**Kick-off: gripper feeder for press lines, 20 kg**

Our customers are sheet-metal press shops that still load and unload by hand. They need a small linear gantry with a vertical axis: it picks a panel, carries it into the open die and comes back. We plan 100 a year.

**Work**
- Payload 20 kg, lifted at up to 1 g
- Stroke 3,000 mm level at 3.5 m/s, 800 mm upright at 1.4 m/s
- Ten panels a minute over the full level stroke with lifts of up to 300 mm, two shifts a day
- Panel centre at least 700 mm ahead of the travelling carriage; only gripper and arm enter the die, in a 300 mm gap
- First panel: a channel 39 mm deep, 238 mm behind its centre, and two 20 mm holes 552 mm apart, beyond the channel's ends. Flat blanks must run too.

**Fit**
- Two press brackets, 2,700 mm apart, each with four M16 on 160 x 134 mm
- Fixed part at most 5,300 mm long; 2,600 mm from the lowest pick-up to the guard's roof
- At most 450 kg with gripper
- 400 V three-phase, air at 6 bar, drawing oil everywhere

**Safety and service**
- EN ISO 12100 and EN 60204-1
- The vertical axis must not fall if the mains fail. A panel at rest must stay held if one gripping point fails.
- One person changes arm and gripper without tools; together they weigh at most 20 kg.

**Cost:** 26,000 euros to make, without the control cabinet.

We have a general machine shop with sheet-metal work, welding and coating. Regular suppliers cover castings, forgings, mouldings, profiles, gears, heat treatment, and drive and pneumatic components.

**Design reasoning**

**What the long reach does to the loads**

A 20 kg panel lifted at 1 g pulls down with 20 x 19.6 = 392 N. That is modest, but it hangs far out. I put the panel's centre 1,207 mm from the column's centre, so the panel alone makes 392 x 1.207 = 474 N m. This moment, more than the weight, sizes the arm's joint and the guides.

I estimate 57 kg for the carriage and 59 kg for column, arm and gripper. With the panel, 136 kg moves along the beam and 79 kg moves up and down.

**A column that slides whole**

A telescopic mast would save headroom, but it adds a second set of guides and more play above a long arm. The guard's roof leaves 2,600 mm, and a plain column needs 2,262 mm from the lowest cup at the bottom to the cap at the top. The plain column wins. It is a 220 x 110 extrusion, 1,274 long.

It runs on two size 25 rails in four blocks, 288 apart in height. The panel's moment puts about 474 / 0.288 = 1.6 kN on each pair of blocks. The arm, the level acceleration and a hard stop add to this; the blocks' ratings are still to be checked.

**One beam, two rails on different faces**

A 200 x 200 x 5 welded steel box would weigh about 140 kg. It would also need rail strips, stress relieving and a separate belt housing. An extruded 6063 beam, 205 deep and 219 high, weighs about 120 kg and includes the belt channel. At 100 a year I expect its die to pay for itself, which the costing must confirm.

A size 35 rail on the front carries the carriage on two blocks 650 apart. The column hangs 170 in front of the rail's seat, which gives a roll of 79 x 19.6 x 0.17 = 263 N m. A second front rail above the belt would have to clear the belt clamps and make the beam nearly 50 taller. I put a size 25 rail under the beam instead, reached by a shelf on the carriage.

The rails are bought in 2,300 lengths and butted. Both seats and their shoulders are ground in one holding. A ledge on the carriage plate sets its height from the front blocks. A shim, 0.5 nominal, fills the measured gap at each lower block, so the two rails do not fight.

**Driving 3 m at 3.5 m/s**

A screw with 40 mm lead would have to turn at 5,250 rpm over more than 3 m, and would whip. A rack would put the 31 kg of motor and gearbox on the carriage. A belt leaves them on the beam.

I use an AT10 belt, 70 wide, on a 56-tooth pulley: 560 mm a turn. Through 8:1 the motor runs at 3,000 rpm for 3.5 m/s. Its 12 N m gives 12 x 8 x 0.96 / 0.089 = 1,030 N on the belt, and its 30 N m peak gives 2,580 N.

With rotor and gears the axis behaves like about 155 kg. At 10 m/s² it needs 1,550 N for 1.4 s of each 6 s cycle, or about 750 N rms.

The pulley is overhung on the gearbox shaft. The belt pulls with 5 kN at most, 106 from the mounting face: 530 N m, against the 950 N m that the gearbox's bearings allow. Each belt end is clamped over 13 teeth. With its pretension the tight run pulls (5,000 + 2,580) / 2 = 3.8 kN at most, about 290 N a tooth.

**Lifting without a fall**

A belt would be a single soft link between brake and load. I use a module 2 rack with a 45-tooth pinion and a 10:1 right-angle gearbox. The 8 N m motor gives 8 x 10 x 0.9 / 0.045 = 1,600 N, and 4,000 N at peak. At 1.4 m/s, 283 mm a turn, it runs at 2,970 rpm of its 3,000. A lift at 1 g asks 79 x 19.6 = 1,550 N, plus the rotor's share.

At rest the load asks 775 x 0.045 / 10 = 3.5 N m of the motor's spring brake, which holds 13. There is no counterbalance, so the motor always carries the weight while it moves.

**Stopping when control is lost**

Each end of the level stroke has 356 mm before the buffer. At full speed the axis holds about 950 J. The drive's peak force takes most of it on the way, or the brake and the shorted motor do if the mains fail. The buffer must take the rest, about 120 J; its rating isn't shown yet. The vertical axis has two shock absorbers of 150 J against an estimated 125 J, to which the weight adds 775 x 0.02 = 16 J on the way down. That makes 141 J, too close for an estimate, so I must fit a larger absorber or prove the masses. One meets the column 40 below its range, the other 4 above, and each stops it within 20 more. A 16 mm pin, not in the model yet, locks the column at the top for service.

**An arm that comes off by hand**

The arm is a 40 x 70 x 3 stainless tube. At 1 g, with its own weight, it sees about 55 MPa beside the right lug. An aluminium tube of this size would sag nearly three times as far. Two steel lugs, 272 apart, slide into cradles on the foot under the column and are locked by star knobs. Push-in hoses and one plug complete the change.

Around the right lug a plain 3 mm wall would see an estimated 150 MPa in the lift. A shock absorber stops the axis at 1.4² / (2 x 0.02) = 49 m/s² or more, which with the weight loads the arm three times as hard: 450 MPa, and its steel yields at about 210. So a 10 mm plate is welded into the wall there. By thickness it sees 150 x 3 / 10 = 45 MPa in the lift and 135 in the stop; the tube beside it sees 3 x 55 = 165. The left lug carries less, but gets the same plate.

**Holding an oily panel**

Magnets would exclude aluminium panels, and clamps need room at the edge, so I use suction. Four oil-grip cups of 100 mm pull 4 x 265 = 1,060 N, 2.7 times the lifted load. They form two diagonal circuits, each with its own ejector and non-return valve. Either circuit alone pulls 530 N through the panel's middle.

Two bellows cups reach 47 below the flat ones, into the 39 mm channel. Two 18 mm pins enter the panel's holes. Rods and cross clamps let all but the two inner flat cups be set along the rods for another panel.

**How the pieces are made**

Beam and column are extrusions. Carriage plates are cut from aluminium plate and milled where they locate something. Chain, tray and switch brackets are folded sheet. Gripper blocks are milled from bar in few set-ups. The arm's two lug plates are welded into windows in its front wall and ground flush, and then the slots for the lugs are milled. None needs a casting pattern at this volume. Motors, gearboxes, guides, belt, rack, chains, absorbers and vacuum parts are bought.

**Lines**

Power, feedback and bus cables lie on a slotted strip on the beam, and two air hoses in a wire tray. All pass through an energy chain of 160 bend radius. Air and signals go on through a second chain, of 150, down the column to the arm's tail. All supply lines end in sockets and air couplings at the drive end.

**Order of assembly**

1. Fit the rails from their joint outward, then blocks, idler, drive and belt.
2. Build column and carriage together, lock them with the pin, lift them by the cap's eye bolt and bolt them to the front blocks.
3. Measure the lower gaps, fit shelf and shims, and tension the belt.
4. Add absorbers and the vertical gearbox, set the gear mesh with its screw, then add the motor and the foot.
5. Hang the bench-built arm, then fit the mounts, the lines and the level axis's switches.

**Check against the brief**

- Strokes and speeds: met by calculation. Payload: drives and cups carry it by calculation; the guides are to be checked and the arm's joint tested.
- Two shifts a day: not shown; the life of guides, belt, gearboxes and the arm's welds must be worked out.
- Ten a minute: to be tested. Flat blanks have no pins, so I hold them to 5 m/s². Two runs, and four 300 mm lifts at the same rate, then take about 5.1 s of the 6 s, which leaves little for the valves. The empty run back could save 0.35 s at 10 m/s².
- Reach: met, 803 mm ahead of the carriage's striker, against 700.
- Die gap: met, 197 mm from hoses to bellows cups, and 244 mm with the lift out of the channel, of 300.
- Press brackets: met, 2,700 apart with the given pattern.
- Panel: met for channel and holes. For flat blanks the long stems and pins come out and their ports are plugged. The flat cups' sideways grip on oil, which must hold 20 x 5 = 100 N and more in a hard stop, is to be tested.
- Fixed length: met, 4,731 mm of 5,300. Height: met, 2,262 mm, or 2,346 with both overruns, of 2,600.
- Mass: estimated at 321 kg; a sum of its pieces comes to about 364 kg. To be weighed; both are below 450.
- 400 V and 6 bar: met. Drawing oil: nitrile oil-grip cups and block wipers; life to be tested.
- Mains failure: met by calculation, 13 N m against 3.5.
- One failed gripping point: met at rest, 530 N against 196 N.
- Tool-free change: met. Arm and gripper are estimated at 16 kg, to be weighed.
- Standards: to be assessed and tested.
- Cost: not yet costed against the 26,000 euros. The extruded beam, plate blanks and catalogue drives serve it.

The weak spots come from my own choices. The rails have joints, and the shims must be fitted to each machine. The stress in the arm's wall at the right lug is an estimate, even with its plate, and needs a load test. If control is lost on the way down, a shock absorber's stop asks 20 x (49 + 9.8) = 1,176 N of the flat cups, which pull 1,060 N, so the panel can drop inside the guard. This stays open: the absorber needs a longer stroke, over 1.4² / (2 x 43) = 23 mm, or the gripper stronger cups.

design.py (build123d, millimetres) builds the pieces and their assembly, and ends with product, the parts list, where each made piece names the folder of its shop programs. Its other words: bodies: what moves as one, the first standing still; joins: how the copies of a body hold; joints: a tree, each at 0 in the pose drawn; couples: gears, screws, belts and cables; cables: drawn only; order: each copy with the way it comes from, and how far; show: about six seconds of the product at work; stands: false if it is held, hung or bolted down; mounted: what a wall, door or bench holds; in_place: wound, tied or threaded where it sits; yearly: how many are made in a year; spec: the ratings, loads, sizes and flows of such a product; drives: what moves each axis; tools: tool points with their payload; unit: two parts of one bought reducer or screw. Part 1 of 4:

FILE: design.py
"""Press feeder for 20 kg: a belt-driven carriage on a beam, a rack-driven column, and an exchangeable arm with a suction gripper.

Sizes are measured from one datum: x along the beam from the middle of the carriage, y back from the front rail's seat,
z up from that rail's axis. The finished assembly is lifted by LEVEL."""

import math

from build123d import *


# ---------------------------------------------------------------- axes
LEVEL = 285  # the front rail's axis over the lowest cups
X_RANGE = (-1600, 1400)  # 3,000 stroke, with 356 to brake in before each buffer
Z_RANGE = (-800, 0)
X_TRIP, Z_TRIP = 10, 6  # a flag's edge reaches its limit switch's axis so far past the range; the switch opens 3 sooner
Z_FREE = (40, 4)  # the travel past the lower and the upper end of the range, until a shock absorber is met
PAYLOAD = 20

# ---------------------------------------------------------------- standards
PITCH = {4: 0.7, 5: 0.8, 6: 1, 8: 1.25, 10: 1.5, 12: 1.75}
TAP_DRILL = {4: 3.3, 5: 4.2, 6: 5, 8: 6.8, 10: 8.5, 12: 10.2}
CLEARANCE = {4: 4.5, 5: 5.5, 6: 6.6, 8: 9, 10: 11, 12: 13.5}
COUNTERBORE = {5: (10, 5.5), 6: (11, 6.5), 8: (15, 9), 10: (18, 11)}  # for ISO 4762
CAP_HEAD = {4: (7, 3), 5: (8.5, 4), 6: (10, 5), 8: (13, 6), 10: (16, 8)}  # ISO 4762: head, key
SUNK_HEAD = 2.24  # ISO 10642: head over thread
G18, G18_PITCH, G18_DRILL = 9.73, 0.907, 8.8  # ISO 228 G1/8
G14, G14_PITCH, G14_DRILL = 13.16, 1.337, 11.8  # ISO 228 G1/4
SLIP = 0.02  # a dowel's or spigot's play in its second hole
OUTER_GRIP = 0.03  # interference of a bearing's turning outer ring: P7 in aluminium; the bearings have C3 play
LEAD = 0.5  # lead-in chamfer
BEARING = (30, 62, 16)  # 6206
RAIL_35 = dict(w=34, h=29, waist=25, pitch=80, screw=8, hole=9, head=14, sink=12)
RAIL_25 = dict(w=23, h=22, waist=16.6, pitch=60, screw=6, hole=7, head=11, sink=9)
BLOCK_35 = dict(h=55, gap=7.5, w=70, body=70, flange=12, long=138, steel=106, holes=(72, 50), screw=8, deep=12)
BLOCK_25_FLANGED = dict(h=36, gap=5.5, w=70, body=47, flange=14, long=84, steel=58, holes=(45, 57), screw=8, deep=14)
BLOCK_25 = dict(h=40, gap=5.5, w=48, body=48, flange=10, long=84, steel=58, holes=(35, 35), screw=6, deep=8)
NIPPLE, NIPPLE_DOWN = 9, 7


def grid(us, vs):
    return [(u, v) for u in us for v in vs]


def row(first, pitch, count):
    return [first + k * pitch for k in range(count)]


def square(centre, wide, high=None):
    """The corners of a bolt pattern."""
    return grid((centre[0] - wide / 2, centre[0] + wide / 2), (centre[1] - (high or wide) / 2, centre[1] + (high or wide) / 2))


def polar(radius, angle):
    return radius * math.cos(math.radians(angle)), radius * math.sin(math.radians(angle))


# ---------------------------------------------------------------- beam
BEAM_LEFT, BEAM_RIGHT = -2410, 2210  # 4,620 long
BEAM_FRONT, BEAM_BACK, BEAM_BOTTOM, BEAM_TOP = -5, 200, -69, 150
LIP_FACE, LIP_LOW, LIP_HIGH = -2, 52, 134  # the mouth of the belt channel
CHANNEL_FLOOR, CHANNEL_ROOF = 15, 142
RAIL_GROOVE, FRONT_RAIL_EDGE = 38, -RAIL_35["w"] / 2
LOW_RAIL_EDGE, LOW_SEAT = 33, -65
LOW_RAIL_Y = LOW_RAIL_EDGE + RAIL_25["w"] / 2
RELIEF, RELIEF_DEEP = 1.5, 1  # between a seat and its shoulder
FRONT_RELIEF = [(u, FRONT_RAIL_EDGE + v) for u, v in ((0, RELIEF), (RELIEF_DEEP, RELIEF), (RELIEF_DEEP, -RELIEF_DEEP), (-RELIEF, -RELIEF_DEEP), (-RELIEF, 0))]
LOW_RELIEF = [(LOW_RAIL_EDGE + u, LOW_SEAT + v) for u, v in ((0, -RELIEF), (-RELIEF_DEEP, -RELIEF), (-RELIEF_DEEP, RELIEF_DEEP), (RELIEF, RELIEF_DEEP), (RELIEF, 0))]
LOW_SEAT_BACK = 60
BEAM_OUTLINE = [
    (BEAM_FRONT, BEAM_BOTTOM), (LOW_RAIL_EDGE, BEAM_BOTTOM), *LOW_RELIEF, (LOW_SEAT_BACK, LOW_SEAT), (LOW_SEAT_BACK, BEAM_BOTTOM),
    (BEAM_BACK, BEAM_BOTTOM), (BEAM_BACK, BEAM_TOP), (LIP_FACE, BEAM_TOP), (LIP_FACE, LIP_HIGH), (14, LIP_HIGH), (14, CHANNEL_ROOF),
    (104, CHANNEL_ROOF), (104, LIP_HIGH), (120, LIP_HIGH), (120, CHANNEL_ROOF), (142, CHANNEL_ROOF), (142, CHANNEL_FLOOR), (5, CHANNEL_FLOOR),
    (5, LIP_LOW), (LIP_FACE, LIP_LOW), (LIP_FACE, RAIL_GROOVE), (0, RAIL_GROOVE), *FRONT_RELIEF, (BEAM_FRONT, FRONT_RAIL_EDGE),
    (BEAM_FRONT, -22), (0, -22), (0, -RAIL_GROOVE), (BEAM_FRONT, -RAIL_GROOVE)]
BEAM_VOIDS = [
    [(16, 9), (16, -12), (9, -19), (9, -36), (26, -53), (62, -53), (72, -63), (163, -63), (184, -42), (184, -14), (194, -4), (194, 9)],
    [(148, CHANNEL_FLOOR), (194, CHANNEL_FLOOR), (194, 86), (184, 96), (184, 123), (165, CHANNEL_ROOF), (148, CHANNEL_ROOF)]]
BEAM_END_HOLES = [(10, -54), (186, -55), (186, 136), (6, 142), (112, 142)]
BEAM_MIDDLE = (BEAM_LEFT + BEAM_RIGHT) / 2
X_RAIL_JOINT, X_RAIL_LONG = -104, 2300  # rail is stocked to 4,000, so each X rail is a matched pair with ground ends
FRONT_RAIL_ROW, LOW_RAIL_ROW = (row(size["pitch"] / 2, size["pitch"], count) for size, count in ((RAIL_35, 29), (RAIL_25, 38)))  # from the joint
FRONT_RAIL_HOLES, LOW_RAIL_HOLES = (sorted(X_RAIL_JOINT + side * u for side in (-1, 1) for u in holes) for holes in (FRONT_RAIL_ROW, LOW_RAIL_ROW))
BACK_ROWS = (-26, 108)  # thick bands in the back wall

# ---------------------------------------------------------------- X drive
BELT_PITCH, BELT_WIDE, BELT_Z = 10, 70, 94  # AT10
BELT_BACK, BELT_LAND, BELT_TOOTH = 1.1, 0.9, (5, 7.3, 2.5)  # from the pitch line; tip, root, height
PULLEY_TEETH, PULLEY_WIDE, PULLEY_RIM = 56, 76, 184
PULLEY_R = PULLEY_TEETH * BELT_PITCH / (2 * math.pi)
PULLEY_Y, DRIVE_X, IDLER_X = 42, 2100, BEAM_LEFT + 150
PULLEY_LOCK_Z, PULLEY_LOCK_THREAD = 4, 22  # two set screws hold the pulley at its height
X_RATIO = 8
FACE_LONG, FACE_HIGH, FACE_T, FACE_NOTCH = (BEAM_RIGHT - BEAM_LEFT) / 2, 112, 3, (260, 80)
FACE_HOLES = grid(row(45, 365, 7), (-48, 48))
FACE_SLOT, FACE_GAP = 6, 1  # the slots lie under the screws' heads; the room at each end of a strip
END_T, END_FRONT, END_TOP, END_EAR = 15, -80, 205, (275, 150)
X_BUFFER, X_BUFFER_AT, BUFFER_STUD = (50, 50, 10), (-55, -8), 14
MOTOR_PLATE_Z, MOTOR_PLATE_T, MOTOR_PLATE_WIDE, MOTOR_PLATE_NOSE = 165, 35, 168, 85
MOTOR_PLATE_TOP = MOTOR_PLATE_Z + MOTOR_PLATE_T
MOTOR_PLATE_SCREWS = grid(row(PULLEY_Y - 67, 67, 3), [MOTOR_PLATE_Z + 17])
MOTOR_PLATE_DOWELS = grid((PULLEY_Y - 34, PULLEY_Y + 34), [MOTOR_PLATE_Z + 17])
MOTOR_PLATE_POSTS = grid([DRIVE_X - 70], (6, 112))
SHAFT_HOLE = 50
BEARING_SHOULDER = 55
IDLER_D, IDLER_FLANGE, IDLER_SEAT, IDLER_HOLES = 171.4, 2, 18, (25, 58, 8)
IDLER_WASHER, IDLER_RING = 3, 38
FORK_BACK, FORK_YOKE, FORK_WIDE, FORK_LOW, FORK_HIGH = 130, 30, 52, 15.5, 141.5
FORK_GAP, FORK_PLAY = PULLEY_WIDE + 2, 0.2
AXLE_LOW, AXLE_HIGH, AXLE_SCREW_Z = 30, 141, 42
TENSION_HOLES, PUSH_HOLE = grid([PULLEY_Y], (BELT_Z - 26, BELT_Z + 26)), (PULLEY_Y, BELT_Z)
X_MOTOR = dict(frame=140, flange=14, body=134, notch=18, long=335, cover=55, spigot=130, bolts=165, screw=10, shaft=(24, 50),
               bearing=(30, 62, 16), room=120, rotor=72, wall=230, box=(55, 90, 175, 295))
Z_MOTOR = dict(frame=115, flange=11, body=110, notch=17, long=264, cover=42, spigot=95, bolts=130, screw=8, shaft=(19, 40),
               bearing=(25, 52, 15), room=98, rotor=58, wall=160, box=(58, 84, 122, 222))
GLAND_LONG, GLAND_APART = 33, 18
HUB_SCREW, HUB_SEAT = (18.5, -18), 6  # the screw of a gearbox's clamping hub, from the motor's face
X_GEAR = dict(frame=140, flange=12, bolts=165, spigot=(130, 25), body=(130, 75), band=(142, 87), neck=(145, 120), adapter=(142, 165),
              shaft=(40, 132), key=(12, 23, 56))
X_MOTOR_Z = MOTOR_PLATE_TOP + X_GEAR["adapter"][1]

# ---------------------------------------------------------------- mounts, tray and sockets
MOUNTS_X, MOUNT_Z = (-1250, 1450), sum(BACK_ROWS) / 2  # the robot is lifted by two round slings about the beam, beside its mounts
MOUNT_PLATE, MOUNT_T, MOUNT_TUBE, MOUNT_REACH = (210, 184), 12, (110, 5), 124
MOUNT_HOLES = square((0, 0), 160, BACK_ROWS[1] - BACK_ROWS[0])
PRESS_HOLE = 18  # for M16
TRAY_Y, TRAY_Z, TRAY_WIDE, TRAY_HIGH, TRAY_WIRE = 275, 146, 120, 66, 4
TRAY_RIBS = row(2120, -125, 31)
TRAY_BRACKETS = row(2060, -875, 5)
TRAY_BRACKET_WIDE, TRAY_BRACKET_DROP, TRAY_BRACKET_REACH, SHEET = 50, 54, 135, 6
TRAY_BRACKET_HOLES = (-14, 14)
STRIP_X, STRIP_LONG, STRIP_Y, STRIP_WIDE, STRIP_T, SPACER_HIGH = 240, 1740, 128, 100, 1.5, 10
STRIP_TOP = BEAM_TOP + SPACER_HIGH + STRIP_T
SLOT_PITCH, SLOT_WIDE = 20, 7
STRIP_SLOTS = ((-21, 36), (24, 30))  # middle and length, across the strip
STRIP_HOLES = grid(row(110, 400, 5), [3])
STRIP_HOLE_SLOT = 7  # under the screws' heads
STRIP_TIES = row(STRIP_X + 180, 200, 8)
SOCKET_Z, SOCKET_SHELL, SOCKET_GLAND = 178, 34, 10  # behind its panel each has a sealed shell that ends in a gland
SOCKETS = {"Power socket": (25, 30, 16), "Feedback socket": (20, 24, 10), "Bus socket": (16, 19, 8), "Air socket": (16, 19, 8),
           "Earth socket": (16, 19, 4)}  # thread x 1.5, flats, lead
END_SOCKETS = [("Feedback socket", (140, SOCKET_Z)), ("Power socket", (173, SOCKET_Z)), ("Bus socket", (203, SOCKET_Z)), ("Air socket", (228, SOCKET_Z)),
               ("Air socket", (253, SOCKET_Z)), ("Earth socket", (216, 153))]
ANGLE, ANGLE_Y, ANGLE_LONG, ANGLE_TOP = (60, 8), 45, 80, 125
ANGLE_SOCKETS, ANGLE_SOCKET_X = [("Feedback socket", 66), ("Power socket", 102)], 35
ANGLE_SCREWS = grid((ANGLE_Y + 15, ANGLE_Y + ANGLE_LONG - 15), [ANGLE_TOP - 48])
EARTH_AT, EARTH_BARREL, EARTH_WASHER = (2085, 188), (5.6, 6.2), (12, 6.4, 1)  # on the beam's bare top

# ---------------------------------------------------------------- carriage
PLATE_T, PLATE_BACK = 20, -BLOCK_35["h"]  # between the seats of the X blocks behind and the Z blocks in front
SHOULDER, LEDGE_WIDE = 2, 6  # a ledge on the back lies on the X blocks, and the left Z blocks lie against the side of a recess
Z_SEAT = PLATE_BACK - PLATE_T
PLATE_FRONT, LEDGE_Z = Z_SEAT - SHOULDER, BLOCK_35["w"] / 2
WING_X, WING_TOP, MIDDLE_X, MIDDLE_TOP = 396, 50, 222, 159
TOWER_X, TOWER_TOP = (-58, 150), 328
SHIM_T = 0.5  # under each low block; nominal: it is cut from shim stock of several gauges and fitted to the gap within 0.02
SHELF_TOP, SHELF_T, SHELF_BACK, SHELF_WAIST = LOW_SEAT - BLOCK_25_FLANGED["h"] - SHIM_T, 12, 85, (270, 10)
X_BLOCKS = (-325, 325)
FRONT_BLOCK_HOLES = [p for x in X_BLOCKS for p in square((x, 0), *BLOCK_35["holes"])]
LOW_BLOCK_HOLES = [p for x in X_BLOCKS for p in square((x, LOW_RAIL_Y), *BLOCK_25_FLANGED["holes"])]
PLATE_MIDDLE = PLATE_BACK - PLATE_T / 2
SHELF_SCREWS = grid((-380, -320, -240, -130, 130, 240, 320, 380), [PLATE_MIDDLE])
SHELF_DOWELS, SHELF_SLOT = grid((-350, 350), [PLATE_MIDDLE]), 9  # the first in a hole, the second in a slot
STRIKER, STRIKER_HOLES, NIPPLE_HOLE = (43, 52, 8), (-16, 16), 15
SPARE_HOLES = square((-236, -18), 59, 110)
CLAMPS_X, CLAMP, CLAMP_T, PAD_T = (-155, 155), (130, 104), 15, 7  # a pad and a clamp for each end of the belt
CLAMP_HOLES, PAD_HOLES = square((0, 0), 58, 82), grid([0], (-44, 44))
PAD_LEDGE, BELT_PLAY = 1.8, 0.6  # the clamp seats on the pad's ledges, which sets the squeeze of the belt's 2 mm back to a tenth
CLAMP_FACE = PLATE_BACK + PAD_T + PAD_LEDGE
CLAMP_GROOVE = (5.1, 7.4, 2.6)  # the AT10 form: floor, mouth, depth
BELT_CLAMP_HOLES = [(x + u, BELT_Z + v) for x in CLAMPS_X for u, v in CLAMP_HOLES]
GEAR_PLATE_X, GEAR_PLATE_Y, GEAR_PLATE_Z, GEAR_PLATE_KNEE = -170, (-124, 26), (-84, TOWER_TOP), 165
GEAR_PLATE_MIDDLE = GEAR_PLATE_X + PLATE_T / 2
GEAR_PLATE_SCREWS = grid([GEAR_PLATE_MIDDLE], (-65, 10, 85, 145))
GEAR_PLATE_DOWELS = grid([GEAR_PLATE_MIDDLE], (-30, 115))
TOP_PLATE_TOP = TOWER_TOP + PLATE_T
TOP_PLATE = [(-175, -124, 6), (-114, -124, 3), (-114, -84, 6), (TOWER_X[1], -84, 6), (TOWER_X[1], GEAR_PLATE_Y[1], 6), (-120, GEAR_PLATE_Y[1], 6), (-175, -30, 6)]
TOP_INTO_GEAR_PLATE = grid([GEAR_PLATE_MIDDLE], (-85, -35))
TOP_INTO_TOWER = grid((-28, 42, 112), [PLATE_MIDDLE])

# ---------------------------------------------------------------- Z drive
MODULE, PINION_TEETH, FELT_TEETH, BACKLASH, PRESSURE = 2, 45, 18, 0.1, 20
PINION_R = MODULE * PINION_TEETH / 2
COLUMN_BACK = Z_SEAT - BLOCK_25["h"]
RACK, RACK_X, RACK_GAPS = 24, -88, (-16, 144)  # 24 x 24, DIN 867 teeth; first and last gap from the one in mesh
PINION_Y, PINION_Z = COLUMN_BACK + RACK - MODULE + PINION_R, 243
RACK_HOLE_Y = COLUMN_BACK + 8
RACK_HOLES = row(PINION_Z - 40, 125, 8)
RACK_DOWEL = (RACK_HOLE_Y, sum(RACK_HOLES) / len(RACK_HOLES))  # one, in the middle; the rack is reamed to it once it is screwed down
Z_RATIO = 10
Z_MOTOR_X = -252
Z_GEAR = dict(body=144, tail=73, flange=14, bolts=116, spigot=(100, 22), collar=(40, 30), shaft=(32, 98), key=(10, 19, 56),
              neck=(102, 104), bell=(122, 184, 209), adapter=(130, 265))
Z_GEAR_HOLES = square((PINION_Y, PINION_Z), Z_GEAR["bolts"])
Z_MOTOR_Z = PINION_Z + Z_GEAR["adapter"][1]
PINION_X = GEAR_PLATE_X + Z_GEAR["collar"][1]
PINION_HUB, PINION_WIDE, PINION_RECESS, PINION_WASHER = (56, 50), 28, (42, 9), (40, 8)
PINION_LONG = PINION_HUB[1] + PINION_WIDE
PINION_KEYWAY, KEYWAY_R = 19.3, 0.5  # DIN 6885, 10 x 8
MESH_PLAY = 0.5  # the gearbox's seat is a slot, so much longer each way; a screw pushes the pinion into mesh and takes the teeth's thrust
FELT_WAY = polar(1, 3 * 360 / PINION_TEETH)
FELT_AT = tuple(centre + way * MODULE * (PINION_TEETH + FELT_TEETH) / 2 for centre, way in zip((PINION_Y, PINION_Z), FELT_WAY))
Z_RAILS_X, Z_BLOCKS_Z = (-28, 76), (-40, 248)
Z_RECESS = (Z_RAILS_X[0] - BLOCK_25["w"] / 2, Z_RAILS_X[1] + BLOCK_25["w"] / 2 + 4)  # the right blocks settle to their rail
Z_BLOCK_HOLES = [p for at in grid(Z_RAILS_X, Z_BLOCKS_Z) for p in square(at, *BLOCK_25["holes"])]
Z_RAIL_HOLES, Z_RAIL_LONG = row(-75, RAIL_25["pitch"], 21), 1270
Z_RAIL_MIDDLE = Z_RAIL_HOLES[10]

# ---------------------------------------------------------------- switches, boxes and grease
SWITCH_LONG, SWITCH_HOLE, SWITCH_GAP, NUT = 65, 12.5, 2, (17, 4)  # inductive, M12 x 1
FLAG_WIDE, FLAG_T = 16, 6
X_FLAG, Z_FLAG = (400, (-170, 0, 170)), (70, (-22, 22))  # length and holes; a flag stays under its switch through the whole overrun
LANE_X, Z_SWITCHES_Z = sum(Z_RAILS_X) / 2, (215, 285)
Z_FLAGS = grid([LANE_X], (Z_SWITCHES_Z[0] - Z_TRIP - Z_FLAG[0] / 2, Z_SWITCHES_Z[1] - Z_RANGE[0] + Z_TRIP + Z_FLAG[0] / 2))
X_SWITCHES_X, X_SWITCHES_Y = (62, 98), (50, 24)  # each end has a lane of its own, well clear of the X chain's loose lower run
X_SWITCHES = list(zip(X_SWITCHES_X, X_SWITCHES_Y))
X_FLAGS = [(end + x + side * (X_TRIP + X_FLAG[0] / 2), y) for side, end, (x, y) in zip((-1, 1), X_RANGE, X_SWITCHES)]
LOCK_AT, LOCK_D = (LANE_X, sum(Z_SWITCHES_Z) / 2), 16  # for service, a pin through carriage and column holds the column at the top
SWITCH_BRACKET_Z, SWITCH_BRACKET_WIDE, SWITCH_BRACKET_HIGH = 185, 66, 48
SWITCH_BRACKET_X = sum(X_SWITCHES_X) / 2
SWITCH_BRACKET_SCREWS = grid(X_SWITCHES_X, [SWITCH_BRACKET_Z + 35])
CARRIAGE_BOX, CARRIAGE_BOX_AT, BOX_PORT = (30, 156, 24), (133, 242), 28
CARRIAGE_BOX_PORTS, CARRIAGE_BOX_HOLES = row(-55, 22, 6), grid([0], (-71, 71))
GREASER, GREASER_AT = (30, 90, 18), (LANE_X, 158)
GREASER_HOLES, GREASER_BACK, GREASER_SIDES = grid([0], (-36, -8)), grid([0], (14, 34)), (-12, 12)

# ---------------------------------------------------------------- energy chains
X_CHAIN = dict(wide=100, high=44, radius=160, pitch=62.5, bracket=60, holes=28)
X_CHAIN_Y, X_CHAIN_BEND, X_CHAIN_ENDS = STRIP_Y, -1050, (160, 45)
X_CHAIN_Z = BEAM_TOP + X_CHAIN["high"] / 2 + X_CHAIN["radius"]
X_CHAIN_SEAT = X_CHAIN_Z + X_CHAIN["radius"] - X_CHAIN["high"] / 2
X_CHAIN_HOLES = [grid([x - X_CHAIN["bracket"] / 2], (X_CHAIN_Y - X_CHAIN["holes"], X_CHAIN_Y + X_CHAIN["holes"])) for x in X_CHAIN_ENDS]
Z_CHAIN = dict(wide=94, high=36, radius=150, pitch=46, bracket=50, holes=28)
Z_CHAIN_X, Z_CHAIN_Y, Z_CHAIN_BEND, Z_CHAIN_ENDS = 170, -90, 835, (350, 778)
Z_CHAIN_SEATS = (Z_CHAIN_Y + Z_CHAIN["radius"] - Z_CHAIN["high"] / 2, Z_CHAIN_Y - Z_CHAIN["radius"] - Z_CHAIN["high"] / 2)
Z_CHAIN_HOLES = [grid((Z_CHAIN_X - Z_CHAIN["holes"], Z_CHAIN_X + Z_CHAIN["holes"]), [z + Z_CHAIN["bracket"] / 2]) for z in Z_CHAIN_ENDS]
CHAIN_BAR, CHAIN_SIDE, CHAIN_RELIEF = 4, 8, (12, 8)  # the strain relief: from a chain's end, and its length
X_POST_X, X_POST_WIDE, X_POST_Y = 18, 66, (-45, 35, 180)
X_POST_SCREWS = grid((X_POST_X - 20, X_POST_X + 20), [-25])
Z_POST_X, Z_POST_STEP, Z_POST_Y, Z_POST_HIGH = (92, 217), (150, 16), -25, 54
Z_POST_SCREWS = grid((106, 136), [-5])

# ---------------------------------------------------------------- column
COLUMN_X, COLUMN_DEEP, COLUMN_LOW, COLUMN_HIGH = 110, 110, -112, 1162
COLUMN_FRONT = COLUMN_BACK - COLUMN_DEEP
RECESS_X, RECESS_FLOOR = (3, 78), COLUMN_FRONT + SPACER_HIGH
SLOT_X, SLOT = 40, (8.2, 4.5, 15, 14)  # slot 8: mouth, lip, width, depth
RACK_RIB = (RACK_X + RACK, RACK_X + RACK + 10, COLUMN_BACK + 18)
RAIL_EDGES, RAIL_RIB = (Z_RAILS_X[0] - RAIL_25["w"] / 2, Z_RAILS_X[1] + RAIL_25["w"] / 2), (95, COLUMN_BACK + 4)
COLUMN_FACE = [(-COLUMN_X, COLUMN_BACK), (-COLUMN_X, COLUMN_FRONT + 3), (3 - COLUMN_X, COLUMN_FRONT), (RECESS_X[0], COLUMN_FRONT), (RECESS_X[0], RECESS_FLOOR),
               *[(SLOT_X - u, RECESS_FLOOR + v) for u, v in ((SLOT[0] / 2, 0), (SLOT[0] / 2, SLOT[1]), (SLOT[2] / 2, SLOT[1]), (SLOT[2] / 2, SLOT[3]))],
               *[(SLOT_X + u, RECESS_FLOOR + v) for u, v in ((SLOT[2] / 2, SLOT[3]), (SLOT[2] / 2, SLOT[1]), (SLOT[0] / 2, SLOT[1]), (SLOT[0] / 2, 0))],
               (RECESS_X[1], RECESS_FLOOR), (RECESS_X[1], COLUMN_FRONT), (COLUMN_X - 3, COLUMN_FRONT), (COLUMN_X, COLUMN_FRONT + 3), (COLUMN_X, COLUMN_BACK)]
COLUMN_RIBS = [(RAIL_RIB[0], COLUMN_BACK), RAIL_RIB, (RAIL_EDGES[1], RAIL_RIB[1]), (RAIL_EDGES[1], COLUMN_BACK),
               (RAIL_EDGES[0], COLUMN_BACK), (RAIL_EDGES[0], RAIL_RIB[1]), (RACK_RIB[1], RAIL_RIB[1]), (RACK_RIB[1], RACK_RIB[2]),
               (RACK_RIB[0], RACK_RIB[2]), (RACK_RIB[0], COLUMN_BACK)]  # shoulders for both rails and the rack
COLUMN_VOID = [(-106, -199), (-92, -199), (-89, -202), (-89, -221), (-1, -221), (-1, -211), (28, -211), (28, -197), (52, -197), (52, -211),
               (82, -211), (92, -199), (106, -199), (106, -136), (87, -136), (84, -133), (84, -125), (-89, -125), (-89, -133), (-92, -136), (-106, -136)]
COLUMN_END_HOLES = grid((-98, 98), (-208, -127))
CAP_T, CAP_BACK = 15, -93
CAP_EYE, CAP_EYE_AT = 12, (0, -150)  # takes an eye bolt to lift column and carriage
TYPE_PLATE, TYPE_PLATE_AT = (80, 36, 0.8), (-50, 1135)
CHAIN_BRACKET_Z, CHAIN_BRACKET_HIGH, CHAIN_BRACKET_T, CHAIN_BRACKET_X = 773, 56, 5, (0, 116, 229)
CHAIN_BRACKET_SCREWS = grid([SLOT_X], (CHAIN_BRACKET_Z + 14, CHAIN_BRACKET_Z + 42))
LADDER_LOW, LADDER_LONG, LADDER_WIDE, LADDER_T = -90, 860, 66, 2
LADDER_SLOTS = ((-16, 18), (16, 18))
LADDER_SCREWS = grid([SLOT_X], (-40, 410, 720))
LADDER_TIES = (-50, 70, 210, 370, 490, 590)

# ---------------------------------------------------------------- Z stops
# Two shock absorbers stand in one block on the carriage, right of the column. A striker on the column comes down on the first, and
# the foot comes up to the second. Each takes the 125 J of the loaded axis and its rotor at full speed, and then is a solid stop.
ABSORBER = dict(d=25, pitch=1.5, long=100, rod=8, stroke=20, button=(18, 8), nut=(30, 8))
ABSORBER_REACH = ABSORBER["stroke"] + ABSORBER["button"][1]
ABSORBER_X, ABSORBERS_Y, ABSORBER_LOW = 132, (-125, -160), COLUMN_LOW + Z_FREE[1] + ABSORBER_REACH
ABSORBER_HIGH = ABSORBER_LOW + ABSORBER["long"]
STOP_WIDE, STOP_FRONT, STOP_Z = 34, -178, (-72, -16)
STOP_SCREWS, STOP_DOWEL = grid([ABSORBER_X], (STOP_Z[0] + 10, STOP_Z[1] - 10)), (ABSORBER_X, sum(STOP_Z) / 2)
Z_STRIKER, Z_STRIKER_HOLES = (28, 48, 34), grid([0], (-12, 12))
Z_STRIKER_AT = (ABSORBERS_Y[0], ABSORBER_HIGH + ABSORBER_REACH - Z_RANGE[0] + Z_FREE[0] + Z_STRIKER[1] / 2)

# ---------------------------------------------------------------- foot and arm
FOOT_X, FOOT, FOOT_FRONT = 188, (120, 80, 12), -232  # from angle 120 x 80 x 14; both inside faces and the root are milled
FOOT_UNDER, FOOT_INSIDE = COLUMN_LOW - FOOT[2], FOOT_FRONT + FOOT[2]
FOOT_BOX, FOOT_BOX_AT, FOOT_BOX_PORTS = (88, 44, 22), (-158, -168), (-10, 10)
FOOT_BOX_HOLES = [(-20, 14), (34, 14)]
LUGS_X, LUG_Z, LUG, LUG_R, LUG_DIMPLE = (-136, 136), -146, 25, 3.5, (16, 8)
LUG_NOSE, LUG_TAPER, LUG_FIT = 5, 30, 0.05  # the nose finds its window from 3 aside; the play in the arm's wall
LUG_SLOT, LUG_CLEAR = (24, 18), 1  # the round-ended slot for the lug's tail in its plate, and the gap before the lug's shoulder
LUG_PLATE, LUG_PLATE_DROP = (66, 36, 10), 4  # thickens the arm's front wall around a lug; its middle lies so far below the lug's axis
WINDOWS_WIDE, WINDOW_HIGH, WINDOW_LEAD = (LUG + 0.2, LUG + 1.2), LUG + 0.4, 1  # the first window alone locates the arm along its length
CRADLE, CRADLE_Z = (48, 50), (-36, 9)  # about the lug's axis
CRADLE_HOLES, PLUNGER_AT, PLUNGER = grid((-15, 15), [-25]), (-10, -3), (8, 16, 4.5)  # thread, length, ball
KNOB, KNOB_Y, KNOB_WELL = dict(d=63, high=42, hub=20, hub_high=22, stud=30, bush=(17, 3)), FOOT_FRONT - 28, (22, 10)
ARM, ARM_R, ARM_X = (40, 70, 3), 6, (-191, 925)
ARM_TOP = FOOT_UNDER - 1  # the lugs alone carry the arm
ARM_Y, ARM_Z = FOOT_INSIDE + ARM[0] / 2, ARM_TOP - ARM[1] / 2
ARM_FRONT, ARM_BACK = ARM_Y - ARM[0] / 2, ARM_Y + ARM[0] / 2
PLUG_X, PLUG = 306, (30, 35)
TAIL, TONGUE = (40, 44, 66), 20
TUBE_PLAY = (2, 3)  # the raw tube's inside varies by 1: what plugs into it is so much smaller, and is screwed against its walls
INSERT_WIDE, INSERT_HIGH = (size - 2 * ARM[2] - play for size, play in zip(ARM, TUBE_PLAY))
TAIL_AIR, TAIL_AIR_Z, TAIL_CABLE_Z = ((-13, -8), (-31, 8)), -18, 2  # each port's x and its channel's y
TAIL_SCREWS = grid([10], (14, 24))

# ---------------------------------------------------------------- gripper
# It is the tooling for one pressed panel with a channel 39 deep. Four flat cups about the tool point carry the panel, two bellows cups
# steady it in the channel, and the pins enter two of its holes. For a flat blank the long stems and the pins are taken out, their ports
# are plugged, and X is held to 5 m/s2. The flat cups pull 1,060 N: 2.7 times the payload lifted at 1 g, and 1.5 times in the drive's hardest stop.
# A shock absorber's stop on the way down asks 1,176 N, more than they pull.
ROD, ROD_Z = 20, ARM_TOP
RODS = {"Long rod": 670, "Short rod": 600}
RODS_X = (945, 1245, 1305)
SPINE_X, SPINE_HIGH, SPINE_EDGE = (780, 1330), 50, 2.5
SPINE_WIDE, SPINE_Y, SPINE_TOP = INSERT_WIDE, ARM_Y - TUBE_PLAY[0] / 2, ARM_TOP - ARM[2]  # against the arm's front and top walls
SPINE_LOCK = (797, -140)
HEAD_X, HEAD_HIGH, HEAD_SCREWS_X = (815, 1000), 30, (835, 875, 913, 977)
ROD_LOCK_SINK = 30  # a set screw from below locks the first rod against the head
BRIDGE_X = sum(RODS_X[1:]) / 2
ROD_CAP = (100, 34, 22)
HOLDER_X, HOLDER, HOLDER_OFFSET, BRIDGE = (-24, 43), (30, 30), 24, (98, 36, 30)
HOLDER_SLIT, HOLDER_SCREW_X = 2, -16.5
BRACKET_X, BRACKET_NOSE, BRACKET_HOLES = 1140, 15, grid([0], (-8, 8))  # the inner flat cups hang on the cross plate
STEM, STEM_TOP, STEMS = 18, ROD_Z + HOLDER[1] / 2, {"Long stem": 134, "Short stem": 96}
STEM_X, STEM_THREAD = RODS_X[0] + HOLDER_OFFSET, 10
FLAT_CUP, FLAT_CUP_PORT = dict(d=100, high=32, hexagon=6, neck=16, post=12, stud=9.5), (11.5, 16)  # thread and drill
CUPS_Y, PINS_Y = (SPINE_Y - 132, SPINE_Y + 132), (SPINE_Y - 276, SPINE_Y + 276)  # the rear pin passes behind the low rail
PIN_TOP, PIN_LONG, PIN_TIP, PIN_SPIGOT, PIN_RELIEF = -97, 153, 18, (8, 18), (6.2, 2)
COLLAR = (32, 12)  # DIN 705
CROSS_X, CROSS_T, CROSS_Y, CROSS_Z = 1185, 12, (-510, 50), (-178, -105)
CROSS_STEP = (25, -117)  # keeps its rear end under the low rail
CROSS_SCREWS = grid([CROSS_X + CROSS_T / 2], (SPINE_Y - 9, SPINE_Y + 9))
CROSS_WINDOWS, CROSS_WINDOW = grid([SPINE_Y + y for y in (-180, -80, 80, 180)], [-143]), 36
BAR_T = 10
BAR = [(927, -165, 3), (975, -165, 6), (1000, -183, 6), (1215, -183, 3), (1215, -128, 3), (1172, -128, 3), (1172, -150, 6),
       (1015, -150, 6), (1015, -105, 3), (927, -105, 3)]
BAR_SCREWS = grid([CROSS_X + CROSS_T / 2], (-140, -166))
SENSOR, SENSOR_AT, SENSOR_EYE = (24, 66, 20), (952, CROSS_Y[0] - 28, BAR[0][1]), (34, 14)
SENSOR_SCREWS = grid((SENSOR_AT[0] - 6, SENSOR_AT[0] + 6), [CROSS_Y[0] - BAR_T / 2])
EJECTOR, EJECTOR_AT, EJECTOR_PORT = (80, 22, 40), (1110, -155), 12
EJECTOR_HOLES, EJECTOR_OUTLETS, EJECTOR_INLETS = [(-28, -10), (28, 10)], (-30, 0, 30), (-10, 10)
ELBOW_8, ELBOW_6 = dict(tube=8, body=14, high=15, reach=24), dict(tube=6, body=12, high=10, reach=20)
FITTING_HIGH, HOSE = 21, 8

# ---------------------------------------------------------------- lines
POWER, FEEDBACK, BUS, SIGNAL, LEAD_D, VACUUM = 16, 10, 8, 7, 4, 6  # diameters
LANE_D = {"feedback": FEEDBACK, "power": POWER, "bus": BUS, "signal": SIGNAL, "air 1": HOSE, "air 2": HOSE}
STRIP_LANES = {"feedback": 118, "power": 146, "bus": 159}
X_LANES = {"feedback": 98, "power": 114, "bus": 130, "air 1": 143, "air 2": 155}
Z_LANES = {"signal": 150, "air 1": 170, "air 2": 182}
TRAY_LANES, TRAY_FLOOR = {"air 1": 230, "air 2": 242}, TRAY_Z + 2 * TRAY_WIRE
BUNDLE_X, BUNDLE_Y = 17, COLUMN_FRONT - 9
BUNDLE = [(140, -240, 751), (BUNDLE_X, BUNDLE_Y, 652), (BUNDLE_X, BUNDLE_Y, -62), (BUNDLE_X, -258, -195), (-45, -252, -260), (-150, -243, -260)]
BUNDLE_PLACES = {"signal": (0, 3.5), "air 1": (-4.2, -3.5), "air 2": (4.2, -3.5)}
BUNDLE_TIES = [(0, 0.4), (2, 0.76), (3, 0.5), (4, 0.48)]  # which leg, and how far along it
BEAM_TIE, COLUMN_TIE, LOOP_TIE = (52, 17.6, 2, 2), (18.4, 16.6, 4, 0.2), (16.6, 15.2, 4, 7)  # inside; corners by the head and opposite
TIE_BAND = (1.2, 4.8)
ELBOW_SLOPE = 60

# ================================================================ helpers
RIGHT, LEFT, BACK, FRONT, UP, DOWN = (1, 0, 0), (-1, 0, 0), (0, 1, 0), (0, -1, 0), (0, 0, 1), (0, 0, -1)
ABOVE, BELOW = (Align.CENTER, Align.CENTER, Align.MIN), (Align.CENTER, Align.CENTER, Align.MAX)


def at(point, way=UP, along=None):
    """A place whose z points along way and whose x points along along."""
    return Location(Plane(origin=point, x_dir=along or (BACK if way[0] else RIGHT), z_dir=way))


def spots(way, level, points):
    """Places on the face that looks along way at that level; points are (y, z), (x, z) or (x, y)."""
    k = [abs(w) for w in way].index(1)
    return [at((*p[:k], level, *p[k:]), way) for p in points]


def moved(points, du, dv):
    return [(u + du, v + dv) for u, v in points]


def block(x, y, z, mode=Mode.ADD):
    with Locations((sum(x) / 2, sum(y) / 2, sum(z) / 2)):
        Box(abs(x[1] - x[0]), abs(y[1] - y[0]), abs(z[1] - z[0]), mode=mode)


def outline(corners, plane=Plane.XY):
    """A sketch through corners (u, v) or (u, v, radius)."""
    with BuildSketch(plane) as sketch:
        with BuildLine():
            Polyline([c[:2] for c in corners], close=True)
        make_face()
        for c in corners:
            if len(c) == 3:
                fillet(sketch.vertices().sort_by_distance((*c[:2], 0))[0], c[2])
    return sketch.sketch


def turned(profile, axis=Axis.Z, mode=Mode.ADD):
    """Revolves (radius, height) points about z or x."""
    points = profile if axis == Axis.Z else [(h, r) for r, h in profile]
    revolve(outline(points, Plane.XZ), axis, mode=mode)


def stepped(steps, start, bore=0):
    """The profile of a stepped round: steps are (diameter, where it ends)."""
    points = [(bore / 2, start)]
    for d, end in steps:
        points += [(d / 2, points[-1][1]), (d / 2, end)]
    return [*points, (bore / 2, points[-1][1])]


def folded(path, thick, plane):
    """The section of a bent sheet: path is its middle line, the inner radius one thickness."""
    with BuildSketch(plane) as sketch:
        with BuildLine():
            FilletPolyline(path, radius=1.5 * thick)
        trace(line_width=thick)
    return sketch.sketch


def drilled(places, d, deep):
    with Locations(places):
        Cylinder(d / 2, deep, align=BELOW, mode=Mode.SUBTRACT)


def chamfered(places, d, size=LEAD):
    with Locations(places):
        Cone(d / 2 - 0.2, d / 2 + size, size + 0.2, align=BELOW, mode=Mode.SUBTRACT)


def bored(places, d, deep):
    drilled(places, d, deep)
    chamfered(places, d)


def tapped(places, size, deep):
    """A blind thread; the drill goes three pitches deeper."""
    drilled(places, size, deep)
    drilled(places, TAP_DRILL[size], deep + 3 * PITCH[size])


def counterbored(places, size, deep):
    drilled(places, CLEARANCE[size], deep)
    drilled(places, *COUNTERBORE[size])


def countersunk(places, size, deep):
    drilled(places, CLEARANCE[size], deep)
    chamfered(places, CLEARANCE[size], (SUNK_HEAD * size - CLEARANCE[size]) / 2)


def hexagon(flats, low, high, mode=Mode.ADD):
    with BuildSketch(Plane.XY.offset(low), mode=Mode.PRIVATE) as sketch:
        RegularPolygon(flats / 2, 6, major_radius=False)
    extrude(sketch.sketch, high - low, mode=mode)


def gear(teeth, plane):
    """An involute wheel with a tooth on its x axis."""
    pitch = MODULE * teeth / 2
    base, tip, root = pitch * math.cos(math.radians(PRESSURE)), pitch + MODULE, pitch - 1.25 * MODULE

    def half(r):
        roll = math.acos(min(base / r, 1))
        return math.degrees((math.pi * MODULE - 2 * BACKLASH) / (4 * pitch) + math.tan(math.radians(PRESSURE)) - math.radians(PRESSURE) - math.tan(roll) + roll)

    radii = [root + (tip - root) * k / 4 for k in range(5)]
    with BuildSketch(plane) as sketch:
        with BuildLine():
            for k in range(teeth):
                a, b = 360 * k / teeth, 360 * (k + 1) / teeth
                Spline([polar(r, a - half(r)) for r in radii])
                Line(polar(tip, a - half(tip)), polar(tip, a + half(tip)))
                Spline([polar(r, a + half(r)) for r in radii[::-1]])
                Line(polar(root, a + half(root)), polar(root, b - half(root)))
        make_face()
    return sketch.sketch


def slotted(long, wide, rows):
    """A strip along x with rows of cross slots for cable ties."""
    with BuildSketch() as sketch:
        Rectangle(long, wide, align=(Align.MIN, Align.CENTER))
        for middle, length in rows:
            with Locations(grid(row(SLOT_PITCH, SLOT_PITCH, int(long / SLOT_PITCH) - 1), [middle])):
                SlotOverall(length, SLOT_WIDE, rotation=90, mode=Mode.SUBTRACT)
    return sketch.sketch


def floating(holes, size, long):
    """Screw holes in a long strip: those in the middle are round and locate it, the others are slots along it."""
    middle = holes[len(holes) // 2][0]
    with BuildSketch(mode=Mode.PRIVATE) as sketch:
        with Locations([(u, v) for u, v in holes if u == middle]):
            Circle(CLEARANCE[size] / 2)
        with Locations([(u, v) for u, v in holes if u != middle]):
            SlotOverall(long, CLEARANCE[size])
    return sketch.sketch


# ================================================================ beam pieces
FACE_SCREWS = [(BEAM_MIDDLE + side * u, BELT_Z + v) for side in (-1, 1) for u, v in FACE_HOLES]
MOUNT_SCREWS = [p for x in MOUNTS_X for p in moved(MOUNT_HOLES, x, MOUNT_Z)]
TRAY_BRACKET_SCREWS = [(x + u, BACK_ROWS[1]) for x in TRAY_BRACKETS for u in TRAY_BRACKET_HOLES]
STRIP_SCREWS = moved(STRIP_HOLES, STRIP_X, STRIP_Y)
X_FLAG_SCREWS = [(x + u, y) for x, y in X_FLAGS for u in X_FLAG[1]]


def make_beam():
    with BuildPart() as beam:
        extrude(outline(BEAM_OUTLINE, Plane.YZ.offset(BEAM_LEFT)), BEAM_RIGHT - BEAM_LEFT, dir=RIGHT)
        for void in BEAM_VOIDS:
            extrude(outline(void, Plane.YZ.offset(BEAM_LEFT)), BEAM_RIGHT - BEAM_LEFT, dir=RIGHT, mode=Mode.SUBTRACT)
        drilled(spots(FRONT, 0, grid(FRONT_RAIL_HOLES, [0])), 8, 17)
        drilled(spots(DOWN, LOW_SEAT, grid(LOW_RAIL_HOLES, [LOW_RAIL_Y])), 6, 13)
        tapped(spots(FRONT, LIP_FACE, FACE_SCREWS), 4, 10)
        drilled(spots(BACK, BEAM_BACK, MOUNT_SCREWS), 10, 17)
        drilled(spots(BACK, BEAM_BACK, TRAY_BRACKET_SCREWS), 6, 17)
        drilled(spots(UP, BEAM_TOP, STRIP_SCREWS + X_FLAG_SCREWS + X_CHAIN_HOLES[0]), 5, 9)
        drilled(spots(UP, BEAM_TOP, MOTOR_PLATE_POSTS), 8, 17)
        tapped(spots(UP, BEAM_TOP, [EARTH_AT]), 6, 13)
        drilled(spots(UP, BEAM_TOP, [(DRIVE_X, PULLEY_Y)]), SHAFT_HOLE, 9)
        tapped(spots(LEFT, BEAM_LEFT, BEAM_END_HOLES) + spots(RIGHT, BEAM_RIGHT, BEAM_END_HOLES), 8, 20)
    return beam.part


def make_face_strip():
    """Closes the belt channel; the notch lets the pulley out."""
    with BuildPart() as strip:
        with BuildSketch():
            with Locations((FACE_LONG / 2, 0)):
                Rectangle(FACE_LONG - 2 * FACE_GAP, FACE_HIGH)
            with Locations((FACE_LONG, 0)):
                RectangleRounded(2 * FACE_NOTCH[0], FACE_NOTCH[1], 6, mode=Mode.SUBTRACT)
        extrude(amount=FACE_T)
        extrude(floating(FACE_HOLES, 4, FACE_SLOT), FACE_T, dir=UP, mode=Mode.SUBTRACT)
    return strip.part


def make_drive_end_plate():
    corners = [(END_FRONT, BEAM_BOTTOM, 3), (BEAM_BACK, BEAM_BOTTOM, 3), (BEAM_BACK, END_EAR[1] - 30, 10), (*END_EAR, 10), (END_EAR[0], END_TOP, 6), (END_FRONT, END_TOP, 3)]
    with BuildPart() as plate:
        extrude(outline(corners, Plane.YZ), END_T, dir=RIGHT)
        drilled(spots(RIGHT, END_T, BEAM_END_HOLES), CLEARANCE[8], END_T)
        drilled(spots(RIGHT, END_T, MOTOR_PLATE_SCREWS), CLEARANCE[10], END_T)
        bored(spots(RIGHT, END_T, MOTOR_PLATE_DOWELS), 8 + SLIP, END_T)
        drilled(spots(RIGHT, END_T, [X_BUFFER_AT]), X_BUFFER[2], END_T)
        drilled(spots(RIGHT, END_T, ANGLE_SCREWS), 6, END_T)
        for name, place in END_SOCKETS:
            drilled(spots(RIGHT, END_T, [place]), SOCKETS[name][0], END_T)
    return plate.part


def make_idler_end_plate():
    corners = [(END_FRONT, BEAM_BOTTOM, 3), (BEAM_BACK, BEAM_BOTTOM, 3), (BEAM_BACK, BEAM_TOP + 5, 3), (END_FRONT, BEAM_TOP + 5, 3)]
    with BuildPart() as plate:
        extrude(outline(corners, Plane.YZ), END_T, dir=RIGHT)
        drilled(spots(RIGHT, END_T, BEAM_END_HOLES), CLEARANCE[8], END_T)
        drilled(spots(RIGHT, END_T, TENSION_HOLES), CLEARANCE[10], END_T)
        drilled(spots(RIGHT, END_T, [X_BUFFER_AT, PUSH_HOLE]), 10, END_T)
    return plate.part


def make_motor_plate():
    """Built about the pulley's axis. The pulley is overhung: the gearbox's own two bearings take the belt's pull of 5 kN at most."""
    back, half = BEAM_RIGHT - DRIVE_X, MOTOR_PLATE_WIDE / 2
    with BuildPart() as plate:
        extrude(outline([(-MOTOR_PLATE_NOSE, -half, 3), (back, -half), (back, half), (-MOTOR_PLATE_NOSE, half, 3)]), MOTOR_PLATE_T, dir=UP)
        bored(spots(UP, MOTOR_PLATE_T, [(0, 0)]), X_GEAR["spigot"][0] + 2 * SLIP, MOTOR_PLATE_T)
        tapped(spots(UP, MOTOR_PLATE_T, square((0, 0), X_GEAR["bolts"] / math.sqrt(2))), 10, 22)
        counterbored(spots(UP, MOTOR_PLATE_T, moved(MOTOR_PLATE_POSTS, -DRIVE_X, -PULLEY_Y)), 8, MOTOR_PLATE_T)
        tapped(spots(RIGHT, back, moved(MOTOR_PLATE_SCREWS, -PULLEY_Y, -MOTOR_PLATE_Z)), 10, 24)
        bored(spots(RIGHT, back, moved(MOTOR_PLATE_DOWELS, -PULLEY_Y, -MOTOR_PLATE_Z)), 8, 16)
    return plate.part


def make_idler():
    rim, run, seat, half = PULLEY_RIM / 2, IDLER_D / 2, (BEARING[1] - OUTER_GRIP) / 2, PULLEY_WIDE / 2
    side = [(BEARING_SHOULDER / 2, half - IDLER_SEAT), (seat, half - IDLER_SEAT), (seat, half - 1), (seat + 1, half), (rim, half), (rim, half - IDLER_FLANGE), (run, half - IDLER_FLANGE)]
    with BuildPart() as idler:
        turned(side + [(r, -z) for r, z in side[::-1]])
        with Locations((0, 0, half)):
            with PolarLocations(IDLER_HOLES[1], IDLER_HOLES[2]):
                Cylinder(IDLER_HOLES[0] / 2, PULLEY_WIDE, align=BELOW, mode=Mode.SUBTRACT)
    return idler.part


def make_idler_axle():
    with BuildPart() as axle:
        Cylinder((BEARING[0] - SLIP) / 2, AXLE_HIGH - AXLE_LOW, align=ABOVE)
        chamfer(axle.edges().filter_by(GeomType.CIRCLE), 1)
    return axle.part


def make_ring(outer, inner, high):
    with BuildPart() as ring:
        turned(stepped([(outer, high)], 0, inner))
    return ring.part


SLEEVE_BORE, SLEEVE_LONG = BEARING[0] + 0.2, PULLEY_WIDE - 2 * IDLER_SEAT


def make_idler_sleeve():
    return make_ring(IDLER_RING, SLEEVE_BORE, SLEEVE_LONG)


def make_idler_washer():
    return make_ring(IDLER_RING, SLEEVE_BORE, IDLER_WASHER)


def make_fork():
    low, high, nose, half = FORK_LOW - BELT_Z, FORK_HIGH - BELT_Z, FORK_WIDE / 2, FORK_GAP / 2
    throat = FORK_YOKE - FORK_BACK
    side = [(-FORK_BACK, low, 3), (nose, low, 3), (nose, -half, 1), (throat, -half, 8.5), (throat, half + FORK_PLAY, 8.5), (nose, half + FORK_PLAY, 1), (nose, high, 3), (-FORK_BACK, high, 3)]
    with BuildPart() as fork:
        extrude(outline(side, Plane.XZ), FORK_WIDE / 2, both=True)
        bored(spots(UP, high, [(0, 0)]), BEARING[0], FORK_HIGH - AXLE_LOW)
        drilled(spots(LEFT, -FORK_BACK, moved(TENSION_HOLES, -PULLEY_Y, -BELT_Z)), 10, FORK_YOKE + 1)  # 10 of slack and 15 of take-up
        drilled(spots(RIGHT, nose, [(0, AXLE_SCREW_Z - BELT_Z)]), 8, nose)
    return fork.part


def make_mount_plate(hole):
    with BuildPart() as plate:
        with BuildSketch():
            RectangleRounded(*MOUNT_PLATE, 10)
            with Locations(MOUNT_HOLES):
                Circle(hole / 2, mode=Mode.SUBTRACT)
            Circle(30, mode=Mode.SUBTRACT)  # vents the tube
        extrude(amount=MOUNT_T)
    return plate.part


def make_mount_base():
    return make_mount_plate(CLEARANCE[10])


def make_mount_flange():
    return make_mount_plate(PRESS_HOLE)


def make_mount_tube():
    size, wall = MOUNT_TUBE
    with BuildPart() as tube:
        with BuildSketch():
            RectangleRounded(size, size, 2 * wall)
            RectangleRounded(size - 2 * wall, size - 2 * wall, wall, mode=Mode.SUBTRACT)
        extrude(amount=MOUNT_REACH)
    return tube.part

TRAY_BRACKET = [(SHEET / 2, -TRAY_BRACKET_DROP), (SHEET / 2, -SHEET / 2), (TRAY_BRACKET_REACH, -SHEET / 2)]


def make_tray_bracket():
    with BuildPart() as bracket:
        extrude(folded(TRAY_BRACKET, SHEET, Plane.YZ), TRAY_BRACKET_WIDE / 2, dir=RIGHT, both=True)
        drilled(spots(FRONT, 0, grid(TRAY_BRACKET_HOLES, [BACK_ROWS[1] - TRAY_Z])), CLEARANCE[6], SHEET)
        drilled(spots(UP, 0, [(0, TRAY_Y - BEAM_BACK)]), 6, SHEET)
    return bracket.part


CABLE_STRIP = [((STRIP_T - STRIP_WIDE) / 2, -SPACER_HIGH), ((STRIP_T - STRIP_WIDE) / 2, STRIP_T / 2), (STRIP_WIDE / 2, STRIP_T / 2)]


def make_cable_strip():
    with BuildPart() as strip:
        extrude(folded(CABLE_STRIP, STRIP_T, Plane.YZ), STRIP_LONG, dir=RIGHT)
        with BuildSketch():
            for middle, length in STRIP_SLOTS:
                with Locations(grid(row(SLOT_PITCH, SLOT_PITCH, STRIP_LONG // SLOT_PITCH - 1), [middle])):
                    SlotOverall(length, SLOT_WIDE, rotation=90)
        extrude(amount=STRIP_T, mode=Mode.SUBTRACT)
        extrude(floating(STRIP_HOLES, 5, STRIP_HOLE_SLOT), STRIP_T, dir=UP, mode=Mode.SUBTRACT)
    return strip.part


def make_socket_angle():
    size, wall = ANGLE
    with BuildPart() as angle:
        block((0, size), (0, ANGLE_LONG), (0, -size))
        block((wall, size), (0, ANGLE_LONG), (-wall, -size), Mode.SUBTRACT)
        drilled(spots(LEFT, 0, moved(ANGLE_SCREWS, -ANGLE_Y, -ANGLE_TOP)), CLEARANCE[6], wall)
        for name, y in ANGLE_SOCKETS:
            drilled(spots(UP, 0, [(ANGLE_SOCKET_X, y - ANGLE_Y)]), SOCKETS[name][0], wall)
    return angle.part


def make_flag(long, holes):
    with BuildPart() as flag:
        Box(long, FLAG_WIDE, FLAG_T, align=ABOVE)
        countersunk(spots(UP, FLAG_T, grid(holes, [0])), 5, FLAG_T)
    return flag.part


def make_x_flag():
    return make_flag(*X_FLAG)


def make_z_flag():
    return make_flag(*Z_FLAG)


# ================================================================ carriage pieces
def make_carriage_plate():
    corners = [(-WING_X, SHELF_TOP), (WING_X, SHELF_TOP), (WING_X, WING_TOP, 15), (MIDDLE_X, WING_TOP, 12), (MIDDLE_X, MIDDLE_TOP, 10),
               (TOWER_X[1], MIDDLE_TOP, 12), (TOWER_X[1], TOWER_TOP), (TOWER_X[0], TOWER_TOP), (TOWER_X[0], MIDDLE_TOP, 12),
               (-MIDDLE_X, MIDDLE_TOP, 10), (-MIDDLE_X, WING_TOP, 12), (-WING_X, WING_TOP, 15)]
    thick, bolts = PLATE_T + SHOULDER, FRONT_BLOCK_HOLES + BELT_CLAMP_HOLES
    with BuildPart() as plate:
        extrude(outline(corners, Plane.XZ), thick, dir=FRONT)
        block(Z_RECESS, (-thick, -PLATE_T), (SHELF_TOP, TOWER_TOP), Mode.SUBTRACT)
        extrude(outline(corners, Plane.XZ), SHOULDER, dir=BACK)
        for z in ((SHELF_TOP, LEDGE_Z), (LEDGE_Z + LEDGE_WIDE, TOWER_TOP)):
            block((-WING_X, WING_X), (0, SHOULDER), z, Mode.SUBTRACT)
        drilled(spots(FRONT, -thick, bolts), CLEARANCE[8], thick)
        drilled(spots(FRONT, -thick, bolts), COUNTERBORE[8][0], COUNTERBORE[8][1] + SHOULDER)
        tapped(spots(FRONT, -thick, SPARE_HOLES), 8, 14)
        counterbored(spots(BACK, 0, GEAR_PLATE_SCREWS), 8, thick)
        counterbored(spots(BACK, 0, Z_BLOCK_HOLES), 6, PLATE_T)
        drilled(spots(BACK, 0, STOP_SCREWS), CLEARANCE[10], thick)
        bored(spots(FRONT, -thick, [*GEAR_PLATE_DOWELS, STOP_DOWEL]), 8 + SLIP, thick)
        drilled(spots(BACK, 0, grid([LANE_X], Z_SWITCHES_Z)), SWITCH_HOLE, PLATE_T)
        drilled(spots(BACK, 0, [LOCK_AT]), LOCK_D, PLATE_T)
        drilled(spots(BACK, 0, moved(GREASER_BACK, *GREASER_AT)), CLEARANCE[12], PLATE_T)
        tapped(spots(FRONT, -PLATE_T, moved(GREASER_HOLES, *GREASER_AT)), 5, 12)
        tapped(spots(BACK, 0, SWITCH_BRACKET_SCREWS), 6, 12)
        tapped(spots(BACK, 0, moved(CARRIAGE_BOX_HOLES, *CARRIAGE_BOX_AT)), 4, 10)
        tapped(spots(DOWN, SHELF_TOP, moved(SHELF_SCREWS, 0, -PLATE_BACK)), 6, 17)
        bored(spots(DOWN, SHELF_TOP, moved(SHELF_DOWELS, 0, -PLATE_BACK)), 6, 13)
        tapped(spots(UP, TOWER_TOP, moved(TOP_INTO_TOWER, 0, -PLATE_BACK)), 8, 18)
        for way in (LEFT, RIGHT):
            tapped(spots(way, way[0] * WING_X, grid([-PLATE_T / 2], STRIKER_HOLES)), 6, 14)
    return plate.part


def make_striker():
    """Meets the end buffer, and keeps it off the guide block's wiper and grease nipple."""
    wide, high, thick = STRIKER
    with BuildPart() as striker:
        with BuildSketch():
            with Locations(((wide - PLATE_T) / 2, 0)):
                RectangleRounded(wide, high, 4)
        extrude(amount=thick)
        countersunk(spots(UP, thick, grid([0], STRIKER_HOLES)), 6, thick)
        drilled(spots(UP, thick, [(PLATE_T / 2 + NIPPLE_DOWN, 0)]), NIPPLE_HOLE, thick)
    return striker.part


def make_low_block_shim():
    """The ledge on the front blocks sets the carriage's height; the shim fills what is left between the shelf and a low block."""
    size = BLOCK_25_FLANGED
    with BuildPart() as shim:
        with BuildSketch():
            RectangleRounded(size["steel"], size["w"], 3)
        extrude(amount=SHIM_T)
        drilled(spots(UP, SHIM_T, square((0, 0), *size["holes"])), CLEARANCE[size["screw"]], SHIM_T)
    return shim.part


def make_shelf():
    """Reaches under the beam to the blocks of the low rail, which settle to their rail on their shims before they are tightened."""
    waist, back = SHELF_WAIST
    corners = [(-WING_X, PLATE_FRONT), (WING_X, PLATE_FRONT), (WING_X, SHELF_BACK, 6), (waist, SHELF_BACK, 6), (waist - 75, back, 20),
               (75 - waist, back, 20), (-waist, SHELF_BACK, 6), (-WING_X, SHELF_BACK, 6)]
    with BuildPart() as shelf:
        extrude(outline(corners), SHELF_T, dir=DOWN)
        drilled(spots(DOWN, -SHELF_T, LOW_BLOCK_HOLES), CLEARANCE[8], SHELF_T)
        counterbored(spots(DOWN, -SHELF_T, SHELF_SCREWS), 6, SHELF_T)
        bored(spots(UP, 0, SHELF_DOWELS[:1]), 6 + SLIP, SHELF_T)
        with BuildSketch():
            with Locations(SHELF_DOWELS[1]):
                SlotOverall(SHELF_SLOT, 6 + SLIP)
        extrude(amount=-SHELF_T, mode=Mode.SUBTRACT)
    return shelf.part


def make_belt_pad():
    """Backs the belt between two ledges. Two small screws close pad and clamp on the belt's end before the carriage goes on."""
    high = PAD_T + PAD_LEDGE
    with BuildPart() as pad:
        with BuildSketch():
            RectangleRounded(*CLAMP, 4)
        extrude(amount=high)
        with Locations((0, 0, PAD_T)):
            Box(CLAMP[0], BELT_WIDE + BELT_PLAY, PAD_LEDGE, align=ABOVE, mode=Mode.SUBTRACT)
        drilled(spots(DOWN, 0, CLAMP_HOLES), CLEARANCE[8], high)
        countersunk(spots(DOWN, 0, PAD_HOLES), 5, high)
    return pad.part


CLAMP_GROOVES = row((BELT_PITCH - CLAMP[0]) / 2, BELT_PITCH, CLAMP[0] // BELT_PITCH)
